Hand-over after the visit to a builder of dispensing and inspection machines.

They need a servo-driven linear axis: one carriage running level on a long bed, carrying their tooling between two stations 1,600 mm apart. They'll take 400 a year. The first job uses only 1,550 mm, so the far limit must be resettable by hand.

**Work.** 80 kg centred on the carriage, 250 mm/s, 600 N continuous push, two shifts. It must return to a point within ±0.02 mm from the same side. If it overruns its stroke at 250 mm/s under the motor's peak torque, metal must not strike metal.

**Room.** Length 2,250 mm with motor, width 210 mm with sensors but without cables. The tooling face may stand at most 110 mm above their bed. Two fitters lift it by hand, so 40 kg at most.

**Surroundings.** Indoors. Drops and small screws fall from above and must not reach the running surfaces. Greasing must be possible with the tooling in place. Their machine fences the axis and has the emergency stop.

**Given interfaces**
- Their motor: 750 W, 2.39 N m, peak 7.2 N m, 3,000 rpm; 80 mm square, 142 long; pilot 70, four M6 on a 90 circle, keyed shaft 19 x 35.
- Their bed: flat, with M8 holes in two rows 142 apart; nine pairs at 200 pitch, a tenth 150 further on.
- Their tooling plate: M8 at 50 and 68 mm either side of the middle, in rows 156 apart, with a 6 mm dowel in the middle of each row.
- Near limit, home and far limit signals: 24 V, NPN.

**Money.** Works cost of 1,300 euros without the motor. We are a machining shop for aluminium machine parts. New tooling must pay back within two years, and we have two fitters for this line.

---

**What the numbers ask of the drive**

At 250 mm/s and 600 N the axis needs 150 W, so the given 750 W motor has power to spare. The question is how to turn 2.39 N m into 600 N.

A toothed belt on a 40 mm pulley needs 600 N x 0.02 m = 12 N m, five times what the motor gives. It would need a gearbox, and a long belt stretches with every change in friction. A ball screw needs no gearbox and is stiffer, so it wins.

The lead follows from two limits. With 20 mm a turn, thrust is 2π x 2.39 x 0.9 / 0.02 = 675 N, and 2,036 N at peak. With 40 mm it would be 338 N, too little. With 10 mm the screw would have to turn at 1,500 rpm, and a long screw whips. Ours is 20 mm in diameter with a 17.4 mm root and 1.73 m between bearings. Fixed at one end and supported at the other, it whips at about 1,100 rpm. I cap it at 840 rpm, under 80% of that, which gives 280 mm/s. Most of the motor's speed stays unused; that is the price of the given motor on this stroke.

Buckling is no problem: the same span carries about 6.2 kN, three times peak thrust.

**Every millimetre of screw costs speed**

The motor stands in line. Folded beside the bed it would make the axis 170 + 80 = 250 mm wide, over the 210 allowed.

If the carriage stopped short of the fixed bearing, the screw would grow by about 75 mm and the safe speed would fall to 280 x (1.73 / 1.805)² = 257 mm/s, hardly above the target. So the carriage is a saddle with a tunnel 64 mm wide, and at home it stands over the fixed bearing and the coupling's end. The bearing boss, 44 mm wide, passes 1.5 mm under the tunnel's roof.

**Keeping drops off without bellows**

Bellows that fold to a tenth of the stroke add about 160 mm at each end. The screw's safe speed would drop to about 200 mm/s, below the target. A fixed cover takes no length. The carriage reaches out through a 17 mm gap on each side and rises outside the cover as two wings, 12.5 mm thick. The customer's plate bridges them at 97.5 mm.

The cover is held only at its ends. It is 2.5 mm thick in the middle and 2 mm at the sides, with each lip turned in as a 3.5 mm flange for stiffness. I estimate a sag of 2.3 mm, and leave 4.5 mm over the carriage.

**Bed and guides**

The bed is a 6063-T6 channel, 170 wide, 60 high and 1,825 long, with a 9 mm floor and 10.5 mm walls. Its section of about 2,690 mm² makes 13 kg. The same section in steel would weigh 38 kg and use up the mass limit. Milling it from solid would start with a 50 kg billet. So it is extruded, and only the fitting faces are milled.

Two size 15 rails lie 108 mm apart with four blocks. One rail is pressed to a 3 mm shoulder; the other has 0.5 mm of freedom and is aligned to it. The customer's M8 screws sit beside the rails. Most seats are 5 mm above the sole, so a head on a 2 mm washer ends 1.3 mm below the blocks.

**Thrust in, heat out**

Two 7002 angular contact bearings, back to back, hold the screw at the motor end. A steel retainer clamps their outer rings, and a lip seal runs on a hardened collar at each side. The far 6002 bearing slides in a plain bore, so the screw can lengthen when warm. Both housings and the nut housing are milled from 6061-T6: they are compact blocks whose bores and seats would need machining even on a casting.

**When the drive runs away**

The load brings only ½ x 80 x 0.28² = 3.1 J. The motor, still pushing 2,036 N, adds about 17 J over 8.5 mm. Two polyurethane buffers at each end take this. I estimate 8.5 mm of crush and 6.2 kN; the nut housing would meet the retainer's screw heads at 11 mm.

The blow lands 43 mm above the bed's floor. At the tail housing it tips the foot about the bed's end and pulls about 2.7 kN on each of the two worst M5 screws, which are tightened to about 5.9 kN.

**Signals and grease from the front**

A flag on the front wing passes three fork sensors in a slot along the bed. The far fork is set for 1,550 mm. Sliding it 47 mm along the slot frees the full 1,600. The flag is held by two grease nipples: one feeds the four blocks, the other the nut, through drillings in the carriage.

**How the pieces are made**

Bed, cover and carriage have constant sections, so three extrusion dies replace most of the milling. The motor plate is milled, with its pilot and dowel holes bored in one set-up. The end cap is a 3 mm ABS shell from a two-part mould without slides. The flag is laser-cut and bent. The steel retainer is milled, the collars and bearing spacers are turned, and all are ground where they clamp the bearings. Rails, blocks, screw and nut, bearings, seals, coupling, buffers and sensors are bought.

**Order of assembly**

1. Screw down and align the rails, plug their holes and slide on the blocks.
2. On the bench, build up the screw with nut housing, bearings, both end housings and coupling.
3. Lower this group onto its dowels, screw it down and fit the buffers.
4. Plug the carriage's drillings, bolt it to the blocks, then tighten the nut housing and the nut's flange with the carriage near the motor.
5. Fit motor plate, motor and end cap, then flag and sensors.
6. Fill the grease ways and lower the cover between the wings. It comes off again while the customer bolts the bed down.

**Check against the brief**

- Stroke 1,600 mm: met, with 8 mm more before each buffer.
- Far limit set by hand: met. At shorter settings the flag can run right through the fork, so the drive must latch the signal.
- 80 kg: met; about 200 N a block at rest, and 150 N more from the 600 N push at the tooling face, against blocks rated at 11.4 kN.
- 250 mm/s: met, 280. 600 N: to be tested; the nut gives 675, and the drag of wipers, seals and bearings may take no more than 75 of it.
- Two shifts: to be tested; at 600 N the nut's 11.1 kN rating gives (11.1 / 0.6)³ = 6,300 million turns, against 0.72 million a day at 250 mm/s, but no figure covers the wear of the seals. The fixed bearings' life under thrust and preload has still to be worked out.
- Return within ±0.02 mm: to be tested, and in doubt at the far station, where each degree of warming lengthens the screw by 1.67 x 0.0115 = 0.019 mm. Before release the drive must be given a correction for this, or the carriage a linear scale; the model has neither.
- Runaway stop: to be tested; the buffers' stiffness is an estimate. The 840 rpm limit set in the drive must hold: at the motor's 3,000 rpm the load alone would bring 40 J, too much for the buffers.
- Length: met, 2,006 mm. Width: met, 184 mm. Tooling face: met, 97.5 mm.
- Mass: met, about 32 kg.
- Falling drops: met for straight falls, since the cover reaches 8 mm beyond the rails. Whether drops creep in along the lips' flat undersides is to be tested. The side gaps stay open to splashes and fingers, so the host's fence is essential.
- Falling screws: missed in part. The cover keeps them off the rails and the ball screw, but 5 mm of the bed's trough lies open outside each lip, and a small screw lying there can jam a guide block. The model still has that opening. Before release it must be closed, yet leave the bed's M8 screws within reach. Tests must show that screws stay out even as the carriage passes, and that all drag together still fits within the 75 N.
- Cover clear of the carriage: to be tested on the first long cover.
- Greasing with tooling and cover in place: met.
- Motor, bed, tooling plate and signals: met.
- Works cost and tooling payback: not costed. Before release, parts and hours must be priced against the 1,300 euros, and the three dies and the mould spread over two years' 800 axes.
- Two fitters for 400 a year: not shown; the assembly hours must be worked out.
- What helps cost and payback: the single 20 mm screw without gearbox, the extrusions, the fixed cover and the bought guides.

design.py (build123d, millimetres) builds the pieces and their assembly, and ends with product, the parts list, where each made piece names the folder of its shop programs. Its other words: bodies: what moves as one, the first standing still; joins: how the copies of a body hold; joints: a tree, each at 0 in the pose drawn; holds_by: the pair that keeps a setting, or hand, or load; flexible: thin and springy; stops: copies that meet at the end of a range; couples: gears, screws, belts and cables; order: each copy with the way it comes from, and how far; show: about six seconds of the product at work; stands: false if it is held, hung or bolted down; mounted: what a wall, door or bench holds; carries: the load of its use; yearly: how many are made in a year; spec: the ratings, loads, sizes and flows of such a product; drives: what moves each axis; tools: tool points with their payload; unit: two parts of one bought reducer or screw; harnesses: wires and cables with their ends, holds and runs, cut to length. Part 1 of 2:

FILE: design.py
"""Semi-enclosed ball screw linear module: 170 wide, 1600 stroke, 750 W servo in line.

x runs along the travel from the motor end of the base, z up from its sole; the sensors are on -y.
Sections are given as (y, z) for the +y half.
"""
import math

from build123d import *


# ---- Standard fasteners
PITCH = {3: 0.5, 4: 0.7, 5: 0.8, 6: 1, 8: 1.25}  # ISO 261 coarse
TAP_DRILL = {3: 2.5, 4: 3.3, 5: 4.2, 6: 5, 8: 6.8}
CLEAR = {3: 3.4, 4: 4.5, 5: 5.5, 6: 6.6, 8: 9}  # ISO 273 medium
COUNTERBORE = {4: 8, 5: 10, 6: 11, 8: 14}
CAP_HEAD = {4: (7, 4, 3), 5: (8.5, 5, 4), 6: (10, 6, 5)}  # ISO 4762: across, high, key
BUTTON_HEAD = {3: (5.7, 1.65, 2), 4: (7.6, 2.2, 2.5), 6: (10.5, 3.3, 4)}  # ISO 7380
M3_NUT_AF, M3_NUT_T = 5.5, 2.4  # ISO 4032
DRILL_POINT, TAP_RUNOUT, REAM_STOCK, REAM_RUNOUT = 118, 3, 0.2, 1  # degrees, pitches, mm, mm
PIN_END_PLAY = 0.5  # dowels are captive between two blind holes
LEAD_IN = 0.5  # chamfer at the mouth of a seat

# ---- The axis
STROKE, OVERTRAVEL = 1600, 8
HOME_X = 124.5  # middle of the carriage
AXIS_Z = 50.5
LEAD = 20
MOTOR_TORQUE, MOTOR_PEAK, EFFICIENCY = 2.39, 7.2, 0.9  # N m
SCREW_RPM = 840  # under 80% of the speed at which the screw whips
PAYLOAD_KG = 80

# ---- Guides: rail 15 with square blocks
RAIL_Y, RAIL_Z, RAIL_L = 54, 12, 1795
RAIL_X = HOME_X + STROKE / 2  # its middle
RAIL_W, RAIL_H, RAIL_WAIST, RAIL_EDGE = 15, 15, 11, 0.5
RAIL_FOOT_H, RAIL_HEAD_Z, RACE_R = 6.5, 11.5, 1.5  # a race at each corner of its head
RAIL_PITCH, RAIL_HOLES = 60, 30
RAIL_SINK_D, RAIL_SINK, PLUG_T = 7.5, 5.3, 1.1
RAIL_HOLE_XS = [(k - (RAIL_HOLES - 1) / 2) * RAIL_PITCH for k in range(RAIL_HOLES)]
BLOCK_H, BLOCK_GAP, BLOCK_W, BLOCK_L, BLOCK_STEEL = 28, 4.3, 34, 61.4, 39.4
BLOCK_HOLES, BLOCK_TAP, BLOCK_PLAY = 26, 5, 0.15
BLOCK_EDGE, BLOCK_LAND, BLOCK_RELIEF, BLOCK_PAD_W = 0.6, 5.5, 0.3, 8  # ground lands on its sides and top
WIPER_T, WIPER_PLAY, WIPER_SCREW_L, WIPER_TAP = 2, 0.03, 16, 6.5
WIPER_SCREWS = [(s * 12.5, 16) for s in (-1, 1)]  # M3, through wiper and return cap into the steel
RETURN_L = (BLOCK_L - BLOCK_STEEL) / 2 - WIPER_T
FEED_AT, FEED_D, FEED_PAD_D = 24, 1, 8  # the grease port on top of one cap, from the block's middle
BLOCK_SPAN = 92
BLOCK_TOP = RAIL_Z + BLOCK_H

# ---- Base
BASE_L, BASE_W, BASE_H = 1825, 170, 60
SIDE_Y = BASE_W / 2
SOLE_Y, RELIEF_Y, RELIEF = 80.7, 43, 1  # it stands on two strips
SIDE_Z0, SIDE_Z1 = 12, 53  # the upright part of the side
BAND_Z0, BAND_Z1, BAND_DEEP = 18.5, 31.5, 0.5
RIM_Y0, RIM_Y1 = 78.5, 81.7
WALL_Y, WALL_Z = 74.5, 55
FLOOR_Z, LEDGE_Z, SEAT_Y = 10, 15, 46
RAIL_FLOAT = 0.5  # the second rail is aligned to the master, clear of its shoulder
SLOT_Z, SLOT_MOUTH, SLOT_LIP, SLOT_W, SLOT_DEEP = 37.5, 3.5, 1.8, 5.7, 5.5  # ISO 4032 M3 nuts slide in it and can't turn
SLOT_CHAMFER, SLOT_R = 1.1, 0.3  # at its floor, and on its lips
SOLE_R, RIM_R, WALL_ROOT_R = 1.5, 0.5, 1
MOUNT_Y, MOUNT_FIRST, MOUNT_LAST, MOUNT_PITCH = 71, 14, BASE_L - 61, 200
MOUNT_XS = [*range(MOUNT_FIRST, MOUNT_LAST, MOUNT_PITCH), MOUNT_LAST]
MOUNT_SEAT_Z, MOUNT_FIRST_SEAT_Z = 5, 14  # M8 heads on 2 mm lock washers stay under the blocks; the first pair sits above the end screws
MOUNT_SEATS = {MOUNT_FIRST_SEAT_Z: MOUNT_XS[:1], MOUNT_SEAT_Z: MOUNT_XS[1:]}
MOUNT_TAP_OFFSET, MOUNT_TAP, MOUNT_RUNOUT = 20, 10, 1.6  # M8 from below, drilled so many pitches deeper
UPPER_END_SCREW, LOWER_END_SCREW = (80.5, 52), (78.5, 10)
END_SCREWS = [(s * y, z) for y, z in (UPPER_END_SCREW, LOWER_END_SCREW) for s in (-1, 1)]
END_TAP = 12

# ---- Cover
TOP_Z, COVER_T = 91.5, 2
COVER_LAP = 5.5  # into the end cap
COVER_L = BASE_L + COVER_LAP
PANEL_Y, PANEL_STEP, PANEL_GROOVE = 43.5, 0.5, 1.2  # the raised middle, with a groove each side
CREASE_Y, SHOULDER_ANGLE = 47, 15
LIP_Y, LIP_Z, LIP_R = 69.5, 77, 4
COVER_SCREW_XS, COVER_SCREW_Y, COVER_SINK = (28.5, BASE_L - 2), 33, 3
RIB_W, RIB_Z = 9, 86.5  # under the screws
HEM_Y, HEM_T, HEM_R = 51, 3.5, 0.5  # each lip turns in as a flange, so that the cover carries itself
COVER_ROOM = 4.5  # over the carriage; the cover's weight sags it 2.3 at most

# ---- Motor plate, and the outline that it shares with the end cap
PLATE_T, PLATE_Y = 10, 84.5
END_TOP_Y, END_SHOULDER, END_SIDE_Z = 45.5, (69, 85.7), 54
END_SHOULDER_R, END_FOOT_R = 5, 3
NOTCH_W, NOTCH_Y = 7, 78  # lets the nuts into the slots
WINDOW = [(-40, 71), (-48.5, 71), (-48.5, 48), (-44, 48), (-40, 56)]  # a spare opening beside the motor
WINDOW_R = 2.2
PLATE_PIN_D, PLATE_PIN_L, PLATE_PIN_IN, PLATE_PIN_Y, PLATE_PIN_Z = 4, 12, 5, 39, 34

# ---- End cap
CAP_DEEP, CAP_CROWN_R, CAP_CROWN_Z, CAP_EDGE_R = 29, 480, 56, 9
CAP_WALL, CAP_DRAFT, CAP_RIB_T, CAP_RIB_DRAFT, CAP_ROOT_R = 3, 1, 1.5, 0.6, 0.8
CAP_KNEE_R = 10  # the shoulders take it too, so that the round edge runs on round them
CAP_SINK_D = 9.2  # its screws' recesses leave a head's width of flat between their round corners
CAP_UPPER_SEAT = 10
CAP_LOWER_SEAT = 12  # ends where the round edge begins
CAP_SEATS = {UPPER_END_SCREW: CAP_UPPER_SEAT, LOWER_END_SCREW: CAP_LOWER_SEAT}
CAP_BOSS_D, CAP_HOLE_D, CAP_CORNER_R = 7.6, 4.8, 1
CAP_CUP_R, CAP_CUP_TILT = 1, 45  # the lower cups lean down into the feet
CAP_BAND_RAMP = (0.6, 1.2)  # deep and wide: the wall thins gently into the band
CAP_NOTCH_L, CAP_NOTCH_W = 10, 5.9  # lets the nuts into the slots
CAP_SHELF_Y, CAP_PLAY = 52, 0.2  # under the cover's lips

# ---- Servo motor: servo 80 flange
MOTOR_SQ, MOTOR_L, MOTOR_FLANGE, MOTOR_CORNER_R = 80, 142, 8, 7
MOTOR_PCD, MOTOR_PILOT, MOTOR_PILOT_H = 90, 70, 3
MOTOR_FLUTE, MOTOR_FLUTE_R = [(22, 39), (29, 26.3), (40, 26)], 2  # room for the screws along each corner
MOTOR_BAND_AT, MOTOR_BAND_W, MOTOR_BAND_H, MOTOR_BACK_EDGE = 104, 3, 0.7, 1.5  # seam of the encoder cover
POWER_AT, POWER_BOX, POWER_BOX_H, GLAND_D, GLAND_OUT, POWER_OUT = 78, (19, 18), 5.5, 9.5, 62.5, 69
GLAND_SEAM, GLAND_SEAM_W = 53, 0.4
ENCODER_AT, ENCODER_BOX, ENCODER_BOX_H, ENCODER_BOX_AT = 131, (18, 26), 9, 129.5
ENCODER_CABLE_D, ENCODER_OUT = 7.5, 99
SHAFT_D, SHAFT_L, SHAFT_INSIDE = 19, 35, 85
KEY_W, KEY_L, KEY_PROUD, KEYWAY_DEEP = 6, 22, 2.5, 2.8  # DIN 6885
MOTOR_SCREW_AT = MOTOR_PCD / 2 * math.cos(math.radians(45))

# ---- Coupling: jaw size 19 with clamp hubs
COUPLING_D, HUB_L, JAW_GAP, JAW_END, JAWS, JAW_ROOT_D, SPIDER_EYE = 40, 25, 16, 2, 3, 26, 18
CLAMP_L, CLAMP_SLIT, CLAMP_AT, CLAMP_SEAT = 12, 1.5, 14, 5
COUPLING_X = SHAFT_L - PLATE_T - HUB_L
COUPLING_L = 2 * HUB_L + JAW_GAP

# ---- Ball screw 20 x 20 with screw end 15, and its bearings
SCREW_D, THREAD_L, SHOULDER_X = 20, 1720, 107
STARTS, ROOT_D, TRACK_R = 2, 17.4, 1.7  # ball tracks for 1/8 inch balls
JOURNAL_D, JOURNAL_L, LOCK_THREAD_L, DRIVE_D, DRIVE_L, TAIL_JOURNAL_L = 15, 40, 12, 12, 20, 13
GROOVE_D, GROOVE_W, CIRCLIP_T = 14.3, 1.1, 1  # DIN 471
NUT_D, NUT_L, NUT_FLANGE_D, NUT_FLANGE_T, NUT_FLATS, NUT_PCD, NUT_ANGLE = 39, 47, 62, 10, 46, 50, 30
NUT_X = HOME_X + 55.5  # seat of its flange
NUT_SCREW_AT = (NUT_PCD / 2 * math.cos(math.radians(NUT_ANGLE)), NUT_PCD / 2 * math.sin(math.radians(NUT_ANGLE)))
NUT_FLOAT = 0.25  # all round its body: the flange is tightened with the carriage at the motor end
NUT_PORT = 7.5  # depth of its M6 grease port
NUT_WIPER_D, NUT_WIPER_T, NUT_WIPER_SEAT = 29, 2.5, 3
BEARING_D, BEARING_W, INNER_RING_D, OUTER_RING_BORE, BALL_D, BALLS = 32, 9, 20.4, 26.6, 4.76, 12  # 7002 and 6002
BALL_CIRCLE_R = (JOURNAL_D + BEARING_D) / 4
SPACER_T, COLLAR_D, COLLAR_L, RING_PLAY, RING_PRESS = 2, 20, 6, 0.05, 0.01
SEAL_D, SEAL_W, SEAL_PRESS, SEAL_SEAT, SEAL_EYE = 28, 4, 0.1, 4.5, 24  # lip seals 20 x 28 x 4 run on the collars
LOCK_NUT_D, LOCK_NUT_FACE, LOCK_NUT_W = 25, 21, 8
PAIR_X1 = SHOULDER_X - COLLAR_L
PAIR_X0 = PAIR_X1 - 2 * BEARING_W - SPACER_T
TAIL_BEARING_X = SHOULDER_X + THREAD_L

# ---- Carriage
CARRIAGE_L, WING_Y0, WING_Y1, WING_Z0, WING_Z1 = 152, 72, 84.5, 62, 97.5
WING_EDGE, WING_HEEL_R = 0.5, 1.5
ARM_Z, ARM_R = LIP_Z - COVER_ROOM, 3
DECK_Z, DECK_Y, DECK_R = RIB_Z - COVER_ROOM, 48, 1.5
TUNNEL_Y, TUNNEL_Z, LEG_L, DATUM_H = 32, 74, 136, 3
BAY_Y = 56  # so far out the deck is as short as the legs
DATUM_Y = RAIL_Y - BLOCK_W / 2  # the master rail's blocks lie against this edge
LOAD_Y, LOAD_SPANS, LOAD_TAP = 78, (100, 136), 20
LOAD_PIN_D, LOAD_PIN_DEEP = 6, 15  # H7
FIXTURE_SPAN = LOAD_SPANS[0]  # these holes are drilled on through: they bolt the wings down while the seats are milled
BLOCK_SCREW_Z, DECK_SINK = 65.5, 3.5

# ---- Greasing: two nipples in the flag's holes, one for the nut and one for the four blocks
NIPPLE_AF, NIPPLE_HEX_H, NIPPLE_L, NIPPLE_BORE = 7, 1.5, 8, 2
NIPPLE_HEAD = [(2.9, NIPPLE_HEX_H), (2.4, 2.5), (2.4, 3), (3.25, 4), (3.25, 5.3), (1.9, 8.3), (1, 8.3), (1, 7.8), (0, 8.1)]  # DIN 71412 cone
GALLERY_D, GALLERY_OVERRUN, OUTLET_D = TAP_DRILL[4], 1, 3
GALLERY_Z, LEG_GALLERY_Z, RISER_Y = (TUNNEL_Z + DECK_Z) / 2, 50, 40.5
GALLERY_PLUG_L, GALLERY_TAP = 4, 5.5  # M4
NUT_RING, NUT_RING_SEAT = (5.5, 2.5), 1.5  # O-rings, bore and cord, and the depth of their seats in the carriage
BLOCK_RING, BLOCK_RING_SEAT = (4, 1.5), 1.15

# ---- Housings
NUT_HOUSING_L, NUT_HOUSING_W, NUT_HOUSING_Z = 48, 62, 27.5
FLANGE_TAP, DECK_TAP, RETAINER_TAP = 12, 14, 11.5  # depths of thread
DECK_SCREWS = [(x, s * 25) for x in (-41, -21) for s in (-1, 1)]  # from the nut's seat
BUFFER_D, BUFFER_TIP_D, BUFFER_L, BUFFER_STUD = 20, 17, 25, 10  # a pair stops full load, speed and peak thrust in 8.5; metal meets at 11
BUFFER_Y, BUFFER_Z = 39, 53
FOOT_Y, HEEL_Y, FOOT_Z, FOOT_SEAT_Z = 35, 44, 26, 21.5
CHEEK_Y0, CHEEK_Y1, CHEEK_Z, CORNER_R = 27, BUFFER_Y + BUFFER_D / 2, 46, 8.5
NEAR_CHEEK_X = HOME_X - LEG_L / 2 - OVERTRAVEL - BUFFER_L
FAR_CHEEK_X = HOME_X + LEG_L / 2 + STROKE + OVERTRAVEL + BUFFER_L
POST_L = 13  # carries a buffer and, on its ledge, the cover
NEAR_LEDGE_X, NICHE_Y, NICHE_R = COVER_SCREW_XS[0] + POST_L / 2, 23, 10.5
RETAINER_T, RETAINER_SPIGOT, RETAINER_HOLES, RETAINER_R = 6, 2, 33, 4
RETAINER_NIP = 0.01  # the spigot is ground this much longer than its room: the flange seats on the boss, and the rings get about 2.5 kN
BOSS_X0, BOSS_X1, BOSS_W = PAIR_X0 - COLLAR_L, PAIR_X1 + RETAINER_SPIGOT, 44
BOSS_Z = AXIS_Z + BOSS_W / 2
HOUSING_SCREW_XS, HOUSING_SCREW_Y = (52, 94), 28.5
HOUSING_SCREWS = [(x, s * HOUSING_SCREW_Y) for x in HOUSING_SCREW_XS for s in (-1, 1)]
HOUSING_PINS = [(sum(HOUSING_SCREW_XS) / 2, s * HOUSING_SCREW_Y) for s in (-1, 1)]
HOUSING_PIN_D, HOUSING_PIN_L, HOUSING_PIN_IN = 5, 12, 5
TAIL_TOE_X, TAIL_X0, TAIL_X1 = -42, FAR_CHEEK_X - BASE_L, 14  # these and the next count from the base's far end
TAIL_COVER_X = COVER_SCREW_XS[1] - BASE_L
TAIL_LEDGE_X = TAIL_COVER_X - POST_L / 2
TAIL_SCREW_XS, TAIL_SCREW_Y, TAIL_PIN_X = (-35, -22), 26, -12
TAIL_SCREWS = [(x, s * TAIL_SCREW_Y) for x in TAIL_SCREW_XS for s in (-1, 1)]
TAIL_PINS = [(TAIL_PIN_X, s * TAIL_SCREW_Y) for s in (-1, 1)]

# ---- Flag and fork sensors
FLAG_T, FLAG_BEND_R, FLAG_L, FLAG_Z0, FLAG_Z1, FLAG_CORNER_R = 1, 0.8, 70, 63.5, 76.5, 1
FLAG_HOLES, FLAG_HOLE_Z = 50, 69.5
FLAG_TAP, FLAG_RUNOUT = 10, 2  # M5, drilled so many pitches deeper
TONGUE_W, TONGUE_Y, TONGUE_STEP_Z, TONGUE_Z = 15, 92.1, 61.6, 46.5
SENSOR_T, SENSOR_W, SENSOR_Z0, SENSOR_Z1 = 7, 13.7, 14.5, 53.5
FORK_GAP, FORK_DEEP = 5, 9
EAR_L, EAR_W, EAR_T, EAR_HOLES, EAR_HOLE_D = 26, 6.2, 3.1, 19, 3.2
EAR_GAP = 0.2  # between the two near forks
HOME_SENSOR_X, SET_STROKE = 139, 1550
SENSOR_XS = [HOME_SENSOR_X - EAR_L, HOME_SENSOR_X, HOME_SENSOR_X + SET_STROKE]
# For the full stroke the far fork is slid on by this much and clamped: like the near one, it then trips 4 past the
# stroke's end and stays dark as far as the buffers can give. At a shorter setting the drive has to latch its signal.
LIMIT_SHIFT = HOME_X + STROKE + (HOME_X - SENSOR_XS[0]) - SENSOR_XS[2]
SENSOR_LEAD_D, SENSOR_LEAD_Z, SENSOR_LEAD_RUN, SENSOR_TAIL = 2.8, 1.6, 15, 23  # its lead turns along the base above the host's bed

LOW = (Align.CENTER, Align.CENTER, Align.MIN)
HIGH = (Align.CENTER, Align.CENTER, Align.MAX)
SIDES = (-1, 1)
UP, DOWN, AHEAD, BACK, FRONT, REAR = (0, 0, 1), (0, 0, -1), (1, 0, 0), (-1, 0, 0), (0, -1, 0), (0, 1, 0)


# ---- Helpers
def facing(way, x, y, z):
    """A place whose z axis points that way, out of the work."""
    return Plane(origin=(x, y, z), z_dir=way).location


def on_axis(x):
    """A place on the screw's axis: z along the travel, y up."""
    return Plane(origin=(x, 0, AXIS_Z), x_dir=(0, 1, 0), z_dir=AHEAD).location


def corners(u, v):
    return [(a * u, b * v) for a in SIDES for b in SIDES]


def both_halves(half):
    """The whole outline from its +y half."""
    return [*half, *[(-y, z) for y, z in reversed(half)]]


def vertices_at(sketch, *points):
    """The corners of a symmetric sketch at these points of its +y half, on both sides."""
    return [v for v in sketch.vertices() if any(math.dist((abs(v.X), v.Y), p) < 0.01 for p in points)]


def blind_hole(d, deep, core=None, beyond=0):
    """What a drill takes out below z = 0: d wide for deep, then the core size for a little more, then its point."""
    r = (core or d) / 2
    step = [(r, -deep), (r, -deep - beyond)] if core else []
    with BuildPart() as hole:
        with BuildSketch(Plane.XZ):
            Polygon((0, 0), (d / 2, 0), (d / 2, -deep), *step, (0, -deep - beyond - r / math.tan(math.radians(DRILL_POINT / 2))), align=None)
        revolve(axis=Axis.Z)
    return hole.part


def tapped(d, deep, pitches=TAP_RUNOUT):
    return blind_hole(d, deep, TAP_DRILL[d], pitches * PITCH[d])


def reamed(d, deep):
    return blind_hole(d, deep, d - REAM_STOCK, REAM_RUNOUT)


def ring(outside, bore, wide, edge=0):
    with BuildPart() as part:
        with BuildSketch():
            Circle(outside / 2)
            Circle(bore / 2, mode=Mode.SUBTRACT)
        extrude(amount=wide)
        if edge:
            chamfer(part.edges().filter_by(GeomType.CIRCLE), edge)
    return part.part


RAIL_SCREWS = [(RAIL_X + x, s * RAIL_Y) for s in SIDES for x in RAIL_HOLE_XS]
BLOCKS = corners(BLOCK_SPAN / 2, RAIL_Y)
BLOCK_SCREWS = [(x + u, y + v) for x, y in BLOCKS for u, v in corners(BLOCK_HOLES / 2, BLOCK_HOLES / 2)]
COVER_SCREWS = [(x, s * COVER_SCREW_Y) for x in COVER_SCREW_XS for s in SIDES]
NUT_ENDS = [facing(UP, 0, 0, NUT_FLANGE_T), facing(DOWN, 0, 0, NUT_FLANGE_T - NUT_L)]
SENSOR_SCREW_XS = [x + s * EAR_HOLES / 2 for x in SENSOR_XS for s in SIDES]
BASE_PINS = [*HOUSING_PINS, *[(BASE_L + x, y) for x, y in TAIL_PINS]]

# The carriage's grease ways. A drilling is its mouth, the way out of it, and its length to the last one that it meets.
NIPPLE_XS, FEED_X = [s * FLAG_HOLES / 2 for s in SIDES], BLOCK_SPAN / 2 - FEED_AT
INLETS = [((x, -WING_Y1, FLAG_HOLE_Z), FRONT, WING_Y1 - RISER_Y) for x in NIPPLE_XS]
GALLERIES = [  # each is plugged
    *[((x, -RISER_Y, BLOCK_TOP), DOWN, GALLERY_Z - BLOCK_TOP) for x in NIPPLE_XS],  # from each inlet up into the deck
    *[((x, DECK_Y, GALLERY_Z), REAR, DECK_Y + RISER_Y) for x in NIPPLE_XS],  # and across it
    ((LEG_L / 2, 0, GALLERY_Z), AHEAD, LEG_L / 2 - NIPPLE_XS[1]),  # the far nipple's goes on over the nut
    ((-LEG_L / 2, 0, GALLERY_Z), BACK, LEG_L / 2),  # the near one's goes to the middle, so that the four blocks have ways of one length:
    ((0, DECK_Y, GALLERY_Z), REAR, DECK_Y + RISER_Y),  # across,
    *[((0, s * RISER_Y, BLOCK_TOP), DOWN, GALLERY_Z - BLOCK_TOP) for s in SIDES],  # down each leg,
    *[((0, s * WING_Y0, LEG_GALLERY_Z), (0, s, 0), WING_Y0 - RISER_Y) for s in SIDES],  # out over its rail,
    *[((LEG_L / 2, s * RAIL_Y, LEG_GALLERY_Z), AHEAD, LEG_L / 2 + FEED_X) for s in SIDES],  # and along it
]
WING_PASSES = [(x, WING_Y1, z) for (x, y, z), _, _ in GALLERIES if y == DECK_Y]  # drill, tap and key reach the deck through the rear wing
NUT_OUTLET = (NUT_X + NUT_FLANGE_T / 2 - HOME_X, 0, TUNNEL_Z)
BLOCK_OUTLETS = [(x, y, BLOCK_TOP) for x, y in corners(FEED_X, RAIL_Y)]
OUTLETS = {"nut": ([NUT_OUTLET], GALLERY_Z - TUNNEL_Z, NUT_RING, NUT_RING_SEAT),
           "blocks": (BLOCK_OUTLETS, LEG_GALLERY_Z - BLOCK_TOP, BLOCK_RING, BLOCK_RING_SEAT)}


# ---- Made pieces
def base_section():
    shoulder = RAIL_Y + RAIL_W / 2
    mouth = [(y, SLOT_Z + s * SLOT_MOUTH / 2) for s in SIDES for y in (SIDE_Y, SIDE_Y - SLOT_LIP)[::-s]]
    room = [(y, SLOT_Z + s * SLOT_W / 2) for s in SIDES for y in (SIDE_Y - SLOT_LIP, SIDE_Y - SLOT_DEEP)[::-s]]
    with BuildSketch() as section:
        Polygon(*both_halves([
            (RELIEF_Y - RELIEF, RELIEF), (RELIEF_Y, 0), (SOLE_Y, 0), (SIDE_Y, SIDE_Z0),
            (SIDE_Y, BAND_Z0), (SIDE_Y - BAND_DEEP, BAND_Z0 + BAND_DEEP), (SIDE_Y - BAND_DEEP, BAND_Z1 - BAND_DEEP), (SIDE_Y, BAND_Z1),
            *mouth[:2], *room, *mouth[2:],
            (SIDE_Y, SIDE_Z1), (RIM_Y1, BASE_H), (RIM_Y0, BASE_H), (WALL_Y, WALL_Z), (WALL_Y, LEDGE_Z),
            (shoulder, LEDGE_Z), (shoulder, RAIL_Z), (SEAT_Y, RAIL_Z), (SEAT_Y - 1, FLOOR_Z)]), align=None)
        fillet(vertices_at(section, (SOLE_Y, 0)), SOLE_R)
        fillet(vertices_at(section, (RIM_Y1, BASE_H), (RIM_Y0, BASE_H)), RIM_R)
        fillet(vertices_at(section, (WALL_Y, LEDGE_Z)), WALL_ROOT_R)
        fillet(vertices_at(section, *mouth, room[0], room[-1]), SLOT_R)
        chamfer(vertices_at(section, *room[1:-1]), SLOT_CHAMFER)
    return section.sketch


def make_base():
    with BuildPart() as base:
        extrude(Plane.YZ * base_section(), amount=BASE_L, dir=AHEAD)
        with Locations((BASE_L / 2, -RAIL_Y - RAIL_FLOAT, RAIL_Z)):
            Box(BASE_L, RAIL_W, RAIL_H, align=LOW, mode=Mode.SUBTRACT)
        for seat, xs in MOUNT_SEATS.items():
            with Locations(*[(x, s * MOUNT_Y, BASE_H) for x in xs for s in SIDES]):
                CounterBoreHole(CLEAR[8] / 2, COUNTERBORE[8] / 2, BASE_H - seat)
        with Locations(*[facing(DOWN, x + MOUNT_TAP_OFFSET, s * MOUNT_Y, 0) for x in MOUNT_XS for s in SIDES]):
            add(tapped(8, MOUNT_TAP, MOUNT_RUNOUT), mode=Mode.SUBTRACT)
        with Locations(*RAIL_SCREWS):  # rail bed 15: M4 through
            Hole(4 / 2)
        with Locations(*HOUSING_SCREWS, *[(BASE_L + x, y) for x, y in TAIL_SCREWS]):  # M5 through
            Hole(5 / 2)
        with Locations(*[(x, y, FLOOR_Z) for x, y in BASE_PINS]):
            Hole(HOUSING_PIN_D / 2, HOUSING_PIN_IN)
        with Locations(*[facing(way, x, y, z) for way, x in ((BACK, 0), (AHEAD, BASE_L)) for y, z in END_SCREWS]):
            add(tapped(4, END_TAP), mode=Mode.SUBTRACT)
    return base.part


def cover_section():
    slope = math.radians(SHOULDER_ANGLE)
    crease_z = TOP_Z - PANEL_STEP
    groove_z, under_z = crease_z - PANEL_STEP, crease_z - COVER_T
    under_y = CREASE_Y - COVER_T * math.tan(slope / 2)
    knee = (LIP_Y, crease_z - (LIP_Y - CREASE_Y) * math.tan(slope))
    inner_knee = (LIP_Y - COVER_T, under_z - (LIP_Y - COVER_T - under_y) * math.tan(slope))
    rib0, rib1, ramp = COVER_SCREW_Y - RIB_W / 2, COVER_SCREW_Y + RIB_W / 2, under_z - RIB_Z
    hem = [(LIP_Y - COVER_T, LIP_Z + HEM_T), (HEM_Y, LIP_Z + HEM_T), (HEM_Y, LIP_Z), (LIP_Y, LIP_Z)]
    with BuildSketch() as section:
        Polygon(*both_halves([
            (rib0 - ramp, under_z), (rib0, RIB_Z), (rib1, RIB_Z), (rib1 + ramp, under_z), (under_y, under_z),
            inner_knee, *hem, knee,
            (CREASE_Y, crease_z), (PANEL_Y + PANEL_GROOVE, crease_z), (PANEL_Y + PANEL_GROOVE, groove_z), (PANEL_Y, groove_z), (PANEL_Y, TOP_Z)]), align=None)
        fillet(vertices_at(section, knee), LIP_R)
        fillet(vertices_at(section, inner_knee), LIP_R - COVER_T)
        fillet(vertices_at(section, *hem), HEM_R)
    return section.sketch


def make_cover():
    with BuildPart() as cover:
        extrude(Plane.YZ * cover_section(), amount=COVER_L, dir=AHEAD)
        with Locations(*[(x, y, TOP_Z) for x, y in COVER_SCREWS]):
            CounterBoreHole(CLEAR[4] / 2, COUNTERBORE[4] / 2, COVER_SINK)
    return cover.part


def end_corners(side_y):
    return [(SOLE_Y, RELIEF), (side_y, SIDE_Z0), (side_y, END_SIDE_Z), END_SHOULDER, (END_TOP_Y, TOP_Z)]


def plate_outline():
    with BuildSketch() as outline:
        Polygon(*both_halves(end_corners(PLATE_Y)), align=None)
        fillet(vertices_at(outline, END_SHOULDER), END_SHOULDER_R)
        fillet(vertices_at(outline, (SOLE_Y, RELIEF)), END_FOOT_R)
    return outline.sketch


def plate_window():
    with BuildSketch() as window:
        Polygon(*WINDOW, align=None)
        fillet(window.vertices(), WINDOW_R)
    return window.sketch


def make_motor_plate():
    """Its inner face lies on x = 0."""
    with BuildPart() as plate:
        with BuildSketch(Plane.YZ):
            add(plate_outline())
            with Locations(*[(s * PLATE_Y, SLOT_Z) for s in SIDES]):
                SlotOverall(2 * (PLATE_Y - NOTCH_Y), NOTCH_W, mode=Mode.SUBTRACT)
            with Locations(*END_SCREWS):
                Circle(CLEAR[4] / 2, mode=Mode.SUBTRACT)
            with Locations((0, AXIS_Z)):  # servo 80 input: pilot H7 and four M6
                Circle(MOTOR_PILOT / 2, mode=Mode.SUBTRACT)
                with PolarLocations(MOTOR_PCD / 2, 4, 45):
                    Circle(6 / 2, mode=Mode.SUBTRACT)
        extrude(amount=PLATE_T, dir=BACK)
        chamfer(plate.edges().filter_by(GeomType.CIRCLE).group_by(SortBy.RADIUS)[-1], LEAD_IN)
        extrude(Plane.YZ * plate_window(), amount=PLATE_T, dir=BACK, mode=Mode.SUBTRACT)
        with Locations(*[facing(AHEAD, 0, s * PLATE_PIN_Y, PLATE_PIN_Z) for s in SIDES]):
            add(reamed(PLATE_PIN_D, PLATE_PIN_IN + PIN_END_PLAY), mode=Mode.SUBTRACT)
    return plate.part


def cap_outline(inset=0, foot_r=0):
    """The cap's rim, that far under its skin."""
    foot, *knees = end_corners(SIDE_Y)
    with BuildSketch() as outline:
        Polygon(*both_halves([foot, *knees]), align=None)
        fillet(vertices_at(outline, *knees), CAP_KNEE_R)
        if foot_r:
            fillet(vertices_at(outline, foot), foot_r)
        if inset:
            offset(amount=-inset, kind=Kind.INTERSECTION)
    return outline.sketch


def cap_mouth():
    """The opening in the rim, with the screws' bosses on its sides"""
    with BuildSketch() as mouth:
        add(cap_outline(CAP_WALL))
        with Locations(*END_SCREWS):
            Circle(CAP_BOSS_D / 2, mode=Mode.SUBTRACT)
        offset(amount=-CAP_CORNER_R)  # in and out again, which rounds every corner
        offset(amount=CAP_CORNER_R)
    return mouth.sketch


def cap_prism(outline):
    """Drafted sides that stand on this outline."""
    with BuildPart() as prism:
        extrude(Plane.YZ * outline, amount=CAP_DEEP + 1, dir=AHEAD)
        draft(prism.faces().sort_by(Axis.X)[1:-1], Plane.YZ, CAP_DRAFT)
    return prism.part


def cap_body(inset):
    """The cap as a solid, that far under its skin: drafted sides, a crowned back and a round edge."""
    with BuildPart() as body:
        add(cap_prism(cap_outline(inset)))
        with Locations(Location((CAP_DEEP - CAP_CROWN_R, 0, CAP_CROWN_Z), (0, 0, 180))):
            Sphere(CAP_CROWN_R - inset, mode=Mode.INTERSECT)
        fillet(body.faces().filter_by(GeomType.SPHERE)[0].edges(), CAP_EDGE_R - inset)
    return body.part


def cap_recess(wide, floor_r):
    """A screw's recess, or the cup round it: it stands on z = 0 and is drawn out along x."""
    with BuildPart() as recess:
        with BuildSketch():
            SlotCenterPoint((CAP_SINK_D / 2, 0), (CAP_SINK_D, 0), wide)
        extrude(amount=CAP_DEEP)
        draft(recess.faces().sort_by(Axis.Z)[1:-1], Plane.XY, -CAP_DRAFT)
        fillet(recess.edges().group_by(Axis.Z)[0], floor_r)
    return recess.part


def cap_places(x, y, z, tilt=0):
    """A place each side of the cap, with z along the pull, and x outward and so many degrees down."""
    return [Plane(origin=(x, s * y, z), x_dir=(0, s, 0), z_dir=AHEAD).location * Rot(0, 0, -s * tilt) for s in SIDES]


def cap_solid():
    """The cap's outside, with the band and the screws' recesses."""
    with BuildPart() as band:  # the base's band runs on round the cap
        with Locations((CAP_DEEP, 0, BAND_Z0)):
            Box(2 * CAP_DEEP, 2 * BASE_W, BAND_Z1 - BAND_Z0, align=LOW)
        add(cap_body(BAND_DEEP), mode=Mode.SUBTRACT)
        for end in (0, -1):
            step = band.faces().sort_by(Axis.Z)[end]
            chamfer([e for e in step.edges() if CAP_PLAY < e.center().X < CAP_DEEP and abs(e.center().Y) < SIDE_Y], *CAP_BAND_RAMP, reference=step)
    with BuildPart() as solid:
        add(cap_body(0))
        add(cap_prism(cap_outline(foot_r=END_FOOT_R)), mode=Mode.INTERSECT)
        add(band.part, mode=Mode.SUBTRACT)
        with Locations(*[place for at, seat in CAP_SEATS.items() for place in cap_places(seat, *at)]):
            add(cap_recess(CAP_SINK_D, CAP_ROOT_R), mode=Mode.SUBTRACT)
    return solid.part


def cap_hollow():
    """All that is open toward the base: the room, the cover's rebate, the notches and the screw holes."""
    with BuildPart() as rebate:
        with BuildSketch(Plane.YZ):
            with Locations((0, LIP_Z - 2 * CAP_PLAY)):
                Rectangle(BASE_W, CAP_DEEP, align=(Align.CENTER, Align.MIN))
        extrude(amount=COVER_LAP + CAP_PLAY, taper=CAP_DRAFT)
        fillet(rebate.edges().group_by(Axis.X)[-1].sort_by(Axis.Z)[0], CAP_ROOT_R)
    with BuildPart() as notches:
        with BuildSketch(Plane.YZ):
            with Locations(*[(s * SIDE_Y, SLOT_Z) for s in SIDES]):
                Rectangle(2 * SLOT_DEEP, CAP_NOTCH_W)
        extrude(amount=CAP_NOTCH_L, taper=CAP_DRAFT)
        fillet(notches.edges().group_by(Axis.X)[-1].filter_by(Axis.Y), CAP_ROOT_R)
    with BuildPart() as hollow:
        add(cap_body(CAP_WALL))
        add(cap_prism(cap_mouth()), mode=Mode.INTERSECT)
        with BuildSketch(Plane.YZ):  # shelves
            with Locations(*[(s * (CAP_SHELF_Y + SIDE_Y) / 2, LIP_Z - CAP_PLAY - CAP_RIB_T / 2) for s in SIDES]):
                Rectangle(SIDE_Y - CAP_SHELF_Y, CAP_RIB_T)
        extrude(amount=CAP_DEEP, taper=-CAP_RIB_DRAFT, mode=Mode.SUBTRACT)
        fillet([e for e in hollow.edges(Select.NEW) if e.center().X > CAP_PLAY], CAP_ROOT_R)
        with Locations(*cap_places(CAP_UPPER_SEAT - CAP_RIB_T, *UPPER_END_SCREW),  # cups behind the recesses
                       *cap_places(CAP_LOWER_SEAT - CAP_RIB_T, *LOWER_END_SCREW, CAP_CUP_TILT)):
            add(cap_recess(CAP_SINK_D + 2 * CAP_RIB_T, CAP_CUP_R), mode=Mode.SUBTRACT)
        fillet(hollow.edges(Select.NEW), CAP_ROOT_R)
        add([rebate.part, notches.part])
        for at, seat in CAP_SEATS.items():
            with Locations(*cap_places(0, *at)):
                Cone(CAP_HOLE_D / 2 + seat * math.tan(math.radians(CAP_RIB_DRAFT)), CAP_HOLE_D / 2, seat, align=LOW)
    return hollow.part


def make_end_cap():
    """A moulded shell, pulled along x; its rim lies on x = 0."""
    with BuildPart() as cap:
        add(cap_solid())
        add(cap_hollow(), mode=Mode.SUBTRACT)
    return cap.part


def carriage_section():
    with BuildSketch() as section:
        Polygon(*both_halves([
            (TUNNEL_Y, TUNNEL_Z), (TUNNEL_Y, BLOCK_TOP), (WING_Y0, BLOCK_TOP), (WING_Y0, WING_Z0), (WING_Y1, WING_Z0),
            (WING_Y1, WING_Z1), (WING_Y0, WING_Z1), (WING_Y0, ARM_Z), (DECK_Y, ARM_Z), (DECK_Y, DECK_Z)]), align=None)
        fillet(vertices_at(section, (WING_Y0, ARM_Z)), ARM_R)
        fillet(vertices_at(section, (DECK_Y, ARM_Z), (DECK_Y, DECK_Z)), DECK_R)
        fillet(vertices_at(section, (WING_Y0, WING_Z0), (WING_Y1, WING_Z0)), WING_HEEL_R)
        with Locations(((TUNNEL_Y + DATUM_Y) / 2, BLOCK_TOP - DATUM_H / 2)):
            Rectangle(DATUM_Y - TUNNEL_Y, DATUM_H)
    return section.sketch


def make_carriage():
    """A saddle that passes under the cover; its middle lies on x = 0."""
    with BuildPart() as carriage:
        extrude(Plane.YZ * carriage_section(), amount=CARRIAGE_L / 2, both=True)
        chamfer(carriage.edges().group_by(Axis.Z)[-1], WING_EDGE)
        with Locations(*[(s * CARRIAGE_L / 2, 0, WING_Z0) for s in SIDES]):  # the legs' ends meet the buffers
            Box(CARRIAGE_L - LEG_L, BASE_W, WING_Z0, align=HIGH, mode=Mode.SUBTRACT)
        with BuildSketch(Plane.XY.offset(WING_Z0)):  # bays for the buffers and the cover's ledges
            with Locations(*[(s * LEG_L, 0) for s in SIDES]):
                RectangleRounded(LEG_L, 2 * BAY_Y, CORNER_R)
        extrude(amount=DECK_Z - WING_Z0, mode=Mode.SUBTRACT)
        with Locations(*[(x, y, WING_Z1) for span in LOAD_SPANS for x, y in corners(span / 2, LOAD_Y)]):
            add(tapped(8, LOAD_TAP), mode=Mode.SUBTRACT)
        with Locations(*[(x, y, WING_Z1) for x, y in corners(FIXTURE_SPAN / 2, LOAD_Y)]):
            Hole(TAP_DRILL[8] / 2)
        with Locations(*[(0, s * LOAD_Y, WING_Z1) for s in SIDES]):
            add(reamed(LOAD_PIN_D, LOAD_PIN_DEEP), mode=Mode.SUBTRACT)
        with Locations(*[facing((0, y, 0), x, y, FLAG_HOLE_Z) for x, y in corners(FLAG_HOLES / 2, WING_Y1)]):
            add(tapped(5, FLAG_TAP, FLAG_RUNOUT), mode=Mode.SUBTRACT)
        with Locations(*[(x, y, DECK_Z) for x, y in BLOCK_SCREWS]):  # square block 15 table
            CounterBoreHole(CLEAR[4] / 2, COUNTERBORE[4] / 2, DECK_Z - BLOCK_SCREW_Z)
        with Locations((NUT_X - HOME_X, 0, DECK_Z)):
            with Locations(*DECK_SCREWS):
                CounterBoreHole(CLEAR[6] / 2, COUNTERBORE[6] / 2, DECK_SINK)
        with Locations(*[facing(REAR, *at) for at in WING_PASSES]):
            Hole(CLEAR[4] / 2, WING_Y1 - BAY_Y)
        for mouth, way, long in INLETS + GALLERIES:
            with Locations(facing(way, *mouth)):
                add(blind_hole(GALLERY_D, long + GALLERY_OVERRUN), mode=Mode.SUBTRACT)
        with Locations(*[facing(way, *mouth) for mouth, way, _ in GALLERIES]):
            Cylinder(4 / 2, GALLERY_TAP, align=HIGH, mode=Mode.SUBTRACT)
        for places, long, (bore, cord), seat in OUTLETS.values():
            with Locations(*[facing(DOWN, *at) for at in places]):
                add(blind_hole(bore + 2 * cord, seat, OUTLET_D, long - seat), mode=Mode.SUBTRACT)
    return carriage.part


def make_nut_housing():
    """The nut's flange seats on x = 0"""
    with BuildPart() as housing:
        with Locations((-NUT_HOUSING_L / 2, 0, NUT_HOUSING_Z)):
            Box(NUT_HOUSING_L, NUT_HOUSING_W, TUNNEL_Z - NUT_HOUSING_Z, align=LOW)
        with Locations(on_axis(0)):
            Hole(NUT_D / 2 + NUT_FLOAT)
        chamfer(housing.edges().filter_by(GeomType.CIRCLE), LEAD_IN)
        with Locations(*[on_axis(0) * Pos(u, v) for u, v in corners(*NUT_SCREW_AT)]):
            add(tapped(5, FLANGE_TAP), mode=Mode.SUBTRACT)
        with Locations(*[(x, y, TUNNEL_Z) for x, y in DECK_SCREWS]):
            add(tapped(6, DECK_TAP), mode=Mode.SUBTRACT)
    return housing.part


def foot_outline(heel, step, toe):
    """A housing's sole: wide from heel to step, then narrow, where the guide blocks pass it."""
    half = [(heel, HEEL_Y), (step, HEEL_Y), (step, FOOT_Y), (toe, FOOT_Y)]
    with BuildSketch(Plane.XY.offset(FLOOR_Z)) as foot:
        Polygon(*half, *[(x, -y) for x, y in reversed(half)], align=None)
        fillet([v for v in foot.vertices() if math.dist((v.X, abs(v.Y)), (step, FOOT_Y)) < 0.01], CORNER_R)
    return foot.sketch


def make_bearing_housing():
    """Carries the fixed bearings, locates the motor plate, and holds the near buffers and the cover"""
    with BuildPart() as housing:
        extrude(foot_outline(0, NEAR_CHEEK_X, BOSS_X1), amount=FOOT_Z - FLOOR_Z, dir=UP)
        with Locations(*[(0, s * (CHEEK_Y0 + CHEEK_Y1) / 2, FOOT_Z) for s in SIDES]):  # a cheek and a post each side of the coupling
            with Locations((NEAR_CHEEK_X / 2, 0)):
                Box(NEAR_CHEEK_X, CHEEK_Y1 - CHEEK_Y0, CHEEK_Z - FOOT_Z, align=LOW)
            with Locations((NEAR_CHEEK_X - POST_L, 0)):
                Box(POST_L + NEAR_LEDGE_X - NEAR_CHEEK_X, CHEEK_Y1 - CHEEK_Y0, RIB_Z - FOOT_Z, align=(Align.MIN, Align.CENTER, Align.MIN))
        with BuildSketch(Plane.YZ.offset(NEAR_CHEEK_X)):  # a niche for buffer and block under each ledge
            with Locations(*[(s * (NICHE_Y + SIDE_Y) / 2, (FOOT_Z + LIP_Z) / 2) for s in SIDES]):
                RectangleRounded(SIDE_Y - NICHE_Y, LIP_Z - FOOT_Z, NICHE_R)
        extrude(amount=NEAR_LEDGE_X - NEAR_CHEEK_X, mode=Mode.SUBTRACT)
        with Locations(((BOSS_X0 + BOSS_X1) / 2, 0, FOOT_Z)):
            Box(BOSS_X1 - BOSS_X0, BOSS_W, BOSS_Z - FOOT_Z, align=LOW)
        with Locations(on_axis(BOSS_X1)):
            Hole(BEARING_D / 2, BOSS_X1 - PAIR_X0)  # housing seat 7002, H7
            CounterBoreHole(SEAL_EYE / 2, SEAL_D / 2, BOSS_X1 - PAIR_X0 + SEAL_SEAT, BOSS_X1 - BOSS_X0)  # the seal's seat, H8
        chamfer(housing.edges().filter_by(GeomType.CIRCLE).sort_by(Axis.X)[-1], LEAD_IN)
        with Locations(on_axis(BOSS_X1)):
            with GridLocations(RETAINER_HOLES, RETAINER_HOLES, 2, 2):
                add(tapped(4, RETAINER_TAP), mode=Mode.SUBTRACT)
        with Locations(*[(x, y, FOOT_Z) for x, y in HOUSING_SCREWS]):
            CounterBoreHole(CLEAR[5] / 2, COUNTERBORE[5] / 2, FOOT_Z - FOOT_SEAT_Z)
        with Locations(*[facing(DOWN, x, y, FLOOR_Z) for x, y in HOUSING_PINS]):
            add(reamed(HOUSING_PIN_D, HOUSING_PIN_L - HOUSING_PIN_IN + PIN_END_PLAY), mode=Mode.SUBTRACT)
        with Locations(*[facing(BACK, 0, s * PLATE_PIN_Y, PLATE_PIN_Z) for s in SIDES]):
            add(reamed(PLATE_PIN_D, PLATE_PIN_L - PLATE_PIN_IN), mode=Mode.SUBTRACT)
        with Locations(*[facing(AHEAD, NEAR_CHEEK_X, s * BUFFER_Y, BUFFER_Z) for s in SIDES]):  # M6 through the post
            Hole(6 / 2, POST_L)
        with Locations(*[(COVER_SCREW_XS[0], s * COVER_SCREW_Y, RIB_Z) for s in SIDES]):  # M4 through the ledge
            Hole(4 / 2, RIB_Z - BOSS_Z)
    return housing.part


def make_tail_housing():
    """Stands on the base's floor and reaches into the end cap; x = 0 is the base's far end"""
    with BuildPart() as housing:
        extrude(foot_outline(TAIL_X1, TAIL_X0, TAIL_TOE_X), amount=FOOT_Z - FLOOR_Z, dir=UP)
        with BuildSketch(Plane.XZ):  # the wall, with a ledge for the cover
            Polygon((TAIL_X1, FOOT_Z), (TAIL_X1, RIB_Z), (TAIL_LEDGE_X, RIB_Z), (TAIL_LEDGE_X, LIP_Z), (TAIL_X0, LIP_Z), (TAIL_X0, FOOT_Z), align=None)
        extrude(amount=CHEEK_Y1, both=True)
        with Locations(on_axis(0)):  # housing seat 6002, H7 right through: the bearing floats
            Hole(BEARING_D / 2)
        chamfer(housing.edges().filter_by(GeomType.CIRCLE).group_by(SortBy.RADIUS)[-1].sort_by(Axis.X)[0], LEAD_IN)
        with Locations(*[(x, y, FOOT_Z) for x, y in TAIL_SCREWS]):
            CounterBoreHole(CLEAR[5] / 2, COUNTERBORE[5] / 2, FOOT_Z - FOOT_SEAT_Z)
        with Locations(*[facing(DOWN, x, y, FLOOR_Z) for x, y in TAIL_PINS]):
            add(reamed(HOUSING_PIN_D, HOUSING_PIN_L - HOUSING_PIN_IN + PIN_END_PLAY), mode=Mode.SUBTRACT)
        with Locations(*[facing(BACK, TAIL_X0, s * BUFFER_Y, BUFFER_Z) for s in SIDES]):  # M6 through the wall
            Hole(6 / 2)
        with Locations(*[(TAIL_COVER_X, s * COVER_SCREW_Y, RIB_Z) for s in SIDES]):  # M4 through the ledge
            Hole(4 / 2, RIB_Z - LIP_Z)
    return housing.part


def retainer_outline():
    with BuildSketch() as outline:
        RectangleRounded(BOSS_W, BOSS_W, RETAINER_R)
    return outline.sketch


def make_bearing_retainer():
    """Its spigot clamps the outer rings and holds the second seal; its flange stands on z = 0"""
    with BuildPart() as retainer:
        extrude(retainer_outline(), amount=RETAINER_T)
        Cylinder(BEARING_D / 2 - RING_PLAY, RETAINER_SPIGOT + RETAINER_NIP, align=HIGH)
        with Locations(facing(DOWN, 0, 0, -RETAINER_SPIGOT)):  # the seal's seat, H8
            CounterBoreHole(SEAL_EYE / 2, SEAL_D / 2, SEAL_SEAT)
        with GridLocations(RETAINER_HOLES, RETAINER_HOLES, 2, 2):
            Hole(CLEAR[4] / 2)
    return retainer.part


def make_outer_spacer():
    return ring(BEARING_D - 2 * RING_PLAY, OUTER_RING_BORE, SPACER_T)  # ground with the inner one


def make_inner_spacer():
    return ring(COLLAR_D, JOURNAL_D + RING_PLAY, SPACER_T)


def make_collar():
    """One each side of the inner rings; hardened and ground for the seal's lip"""
    return ring(COLLAR_D, JOURNAL_D + RING_PLAY, COLLAR_L, LEAD_IN)

def make_flag():
    """Lies on the wing's side at y = 0; its tongue steps out and down into the forks."""
    inner = WING_Y1 - TONGUE_Y + FLAG_T / 2
    outer, low, high = inner - FLAG_T, TONGUE_STEP_Z, TONGUE_STEP_Z + FLAG_T
    with BuildPart() as flag:
        with BuildSketch(Plane.XZ):
            with Locations((0, (FLAG_Z0 + FLAG_Z1) / 2)):
                RectangleRounded(FLAG_L, FLAG_Z1 - FLAG_Z0, FLAG_CORNER_R)
            with Locations(*[(s * FLAG_HOLES / 2, FLAG_HOLE_Z) for s in SIDES]):
                Circle(CLEAR[5] / 2, mode=Mode.SUBTRACT)
        extrude(amount=FLAG_T)
        with BuildSketch(Plane.YZ) as tongue:
            Polygon((0, FLAG_Z0), (-FLAG_T, FLAG_Z0), (-FLAG_T, high), (outer, high), (outer, TONGUE_Z), (inner, TONGUE_Z), (inner, low), (0, low), align=None)
            fillet(vertices_at(tongue, (FLAG_T, high), (-inner, low)), FLAG_BEND_R)
            fillet(vertices_at(tongue, (0, low), (-outer, high)), FLAG_BEND_R + FLAG_T)
        extrude(amount=TONGUE_W / 2, both=True)
    return flag.part


# ---- Bought units
def motor_section(grown=0):
    (top_x, top_y), (root_x, root_y), half = *MOTOR_FLUTE[:2], MOTOR_SQ / 2
    side = [*MOTOR_FLUTE, *[(x, -y) for x, y in reversed(MOTOR_FLUTE)]]
    with BuildSketch() as section:
        with BuildLine():
            for s in SIDES:
                Polyline(*[(s * x, y) for x, y in side])
                ThreePointArc((-top_x, s * top_y), (0, s * (half - 0.2)), (top_x, s * top_y))
        make_face()
        fillet(vertices_at(section, *[(root_x, s * root_y) for s in SIDES]), MOTOR_FLUTE_R)
        if grown:
            offset(amount=grown, kind=Kind.INTERSECTION)
    return section.sketch


def make_motor():
    """The flange's face lies on z = 0, the shaft points to +z, the outlets to -x."""
    side = -MOTOR_SQ / 2
    with BuildPart() as motor:
        extrude(motor_section(), amount=MOTOR_L, dir=DOWN)
        chamfer(motor.edges().group_by(Axis.Z)[0], MOTOR_BACK_EDGE)
        extrude(Pos(0, 0, -MOTOR_BAND_AT) * motor_section(MOTOR_BAND_H), amount=MOTOR_BAND_W / 2, both=True)
        with BuildSketch():
            RectangleRounded(MOTOR_SQ, MOTOR_SQ, MOTOR_CORNER_R)
            with PolarLocations(MOTOR_PCD / 2, 4, 45):
                Circle(CLEAR[6] / 2, mode=Mode.SUBTRACT)
        extrude(amount=-MOTOR_FLANGE)
        Cylinder(MOTOR_PILOT / 2, MOTOR_PILOT_H, align=LOW)
        with BuildSketch(Plane(origin=(side, 0, -ENCODER_BOX_AT), x_dir=UP, z_dir=BACK)):
            Rectangle(*ENCODER_BOX)
        extrude(amount=ENCODER_BOX_H)
        chamfer(motor.edges().group_by(Axis.X)[0].sort_by(Axis.Z)[-1], 3)
        with BuildSketch(Plane(origin=(side, 0, -POWER_AT), x_dir=UP, z_dir=BACK)):
            RectangleRounded(*POWER_BOX, 1.5)
        extrude(amount=POWER_BOX_H)
        with Locations(facing(BACK, side, 0, -POWER_AT)):
            Cylinder(GLAND_D / 2, GLAND_OUT + side, align=LOW)
        fillet(motor.edges().group_by(Axis.X)[0], 1)
        with Locations(facing(BACK, -GLAND_SEAM, 0, -POWER_AT)):
            add(ring(2 * GLAND_D, GLAND_D - 2 * GLAND_SEAM_W, GLAND_SEAM_W), mode=Mode.SUBTRACT)
        with Locations((0, 0, MOTOR_PILOT_H)):
            Hole(SHAFT_D / 2 + 0.1, MOTOR_PILOT_H + SHAFT_INSIDE + 5)
    return motor.part


def make_motor_shaft():
    with BuildPart() as shaft:
        with Locations((0, 0, SHAFT_L)):
            Cylinder(SHAFT_D / 2, SHAFT_L + SHAFT_INSIDE, align=HIGH)
        chamfer(shaft.edges().group_by(Axis.Z)[-1], 0.8)
        with BuildSketch(Plane(origin=(0, 0, SHAFT_L - HUB_L / 2), x_dir=UP, z_dir=BACK)):
            SlotOverall(KEY_L, KEY_W)
        extrude(amount=SHAFT_D / 2 + KEY_PROUD)
    return shaft.part


def sectors(count, start, bore):
    """Jaws, or the spider's arms, round the axis."""
    spread = COUPLING_D * math.tan(math.radians(45 / JAWS))
    with BuildSketch() as section:
        with PolarLocations(0, count, start):
            Polygon((1, 0), (COUPLING_D / 10, -spread / 10), (COUPLING_D, -spread), (COUPLING_D, spread), (COUPLING_D / 10, spread / 10), align=None)
        Circle(COUPLING_D / 2, mode=Mode.INTERSECT)
        Circle(bore / 2, mode=Mode.SUBTRACT)
    return section.sketch


def clamp_hub(bore, keyed):
    """Its outer face lies on z = 0; a screw from +y draws its slit shut."""
    with BuildPart() as hub:
        Cylinder(COUPLING_D / 2, HUB_L, align=LOW)
        extrude(Pos(0, 0, HUB_L) * sectors(JAWS, 0, JAW_ROOT_D), amount=JAW_GAP - JAW_END, dir=UP)
        Hole(bore / 2)
        Box(COUPLING_D, CLAMP_SLIT, CLAMP_L, align=(Align.MIN, Align.CENTER, Align.MIN), mode=Mode.SUBTRACT)
        with Locations((0, 0, CLAMP_L)):
            Box(COUPLING_D, COUPLING_D + 1, CLAMP_SLIT, align=(Align.MIN, Align.CENTER, Align.MIN), mode=Mode.SUBTRACT)
        with Locations(facing((0, 1, 0), CLAMP_AT, CLAMP_SEAT, CLAMP_L / 2)):
            Cylinder(9 / 2, COUPLING_D, align=LOW, mode=Mode.SUBTRACT)
            Cylinder(CLEAR[5] / 2, CLAMP_SEAT, align=HIGH, mode=Mode.SUBTRACT)
            Hole(5 / 2)
        if keyed:
            Box(bore / 2 + KEYWAY_DEEP, KEY_W, HUB_L, align=(Align.MAX, Align.CENTER, Align.MIN), mode=Mode.SUBTRACT)
    return hub.part


def make_motor_hub():
    return clamp_hub(SHAFT_D, keyed=True)


def make_screw_hub():
    return clamp_hub(DRIVE_D, keyed=False)


def make_spider():
    with BuildPart() as spider:
        with BuildSketch():
            add(sectors(2 * JAWS, 90 / JAWS, SPIDER_EYE))
            Circle(JAW_ROOT_D / 2 - 0.3)
            Circle(SPIDER_EYE / 2, mode=Mode.SUBTRACT)
        extrude(amount=JAW_GAP - 2 * JAW_END)
    return spider.part


def ball_track():
    """One right-hand turn, from z = 0; it is round where it is cut square to the balls' way."""
    with BuildPart() as turn:
        with BuildLine():
            way = Helix(LEAD, LEAD, ROOT_D / 2 + TRACK_R)
        with BuildSketch(Plane(origin=way @ 0, x_dir=AHEAD, z_dir=way % 0)):
            with BuildLine():
                Line((0, -TRACK_R), (0, TRACK_R))
                ThreePointArc((0, TRACK_R), (-TRACK_R, 0), (0, -TRACK_R))
            make_face()
        sweep(path=way, is_frenet=True)
    return turn.part


def make_ball_screw():
    """The shoulder for the fixed bearings lies on z = 0."""
    pitch = LEAD // STARTS
    with BuildPart() as screw:
        Cylinder(SCREW_D / 2, THREAD_L, align=LOW)
        Cylinder(JOURNAL_D / 2, JOURNAL_L, align=HIGH)
        Cylinder(DRIVE_D / 2, JOURNAL_L + DRIVE_L, align=HIGH)
        Cylinder(JOURNAL_D / 2, THREAD_L + TAIL_JOURNAL_L, align=LOW)
        ends = screw.edges().filter_by(GeomType.CIRCLE).sort_by(Axis.Z)
        chamfer([ends[0], ends[-1]], LEAD_IN)
        with BuildSketch(Plane.XY.offset(THREAD_L + BEARING_W)):
            Circle(JOURNAL_D)
            Circle(GROOVE_D / 2, mode=Mode.SUBTRACT)
        extrude(amount=GROOVE_W, mode=Mode.SUBTRACT)
        with Locations(*[(0, 0, z + pitch / 4) for z in range(-LEAD, THREAD_L, pitch)]):  # rolled from end to end
            add(ball_track(), mode=Mode.SUBTRACT)
    return screw.part
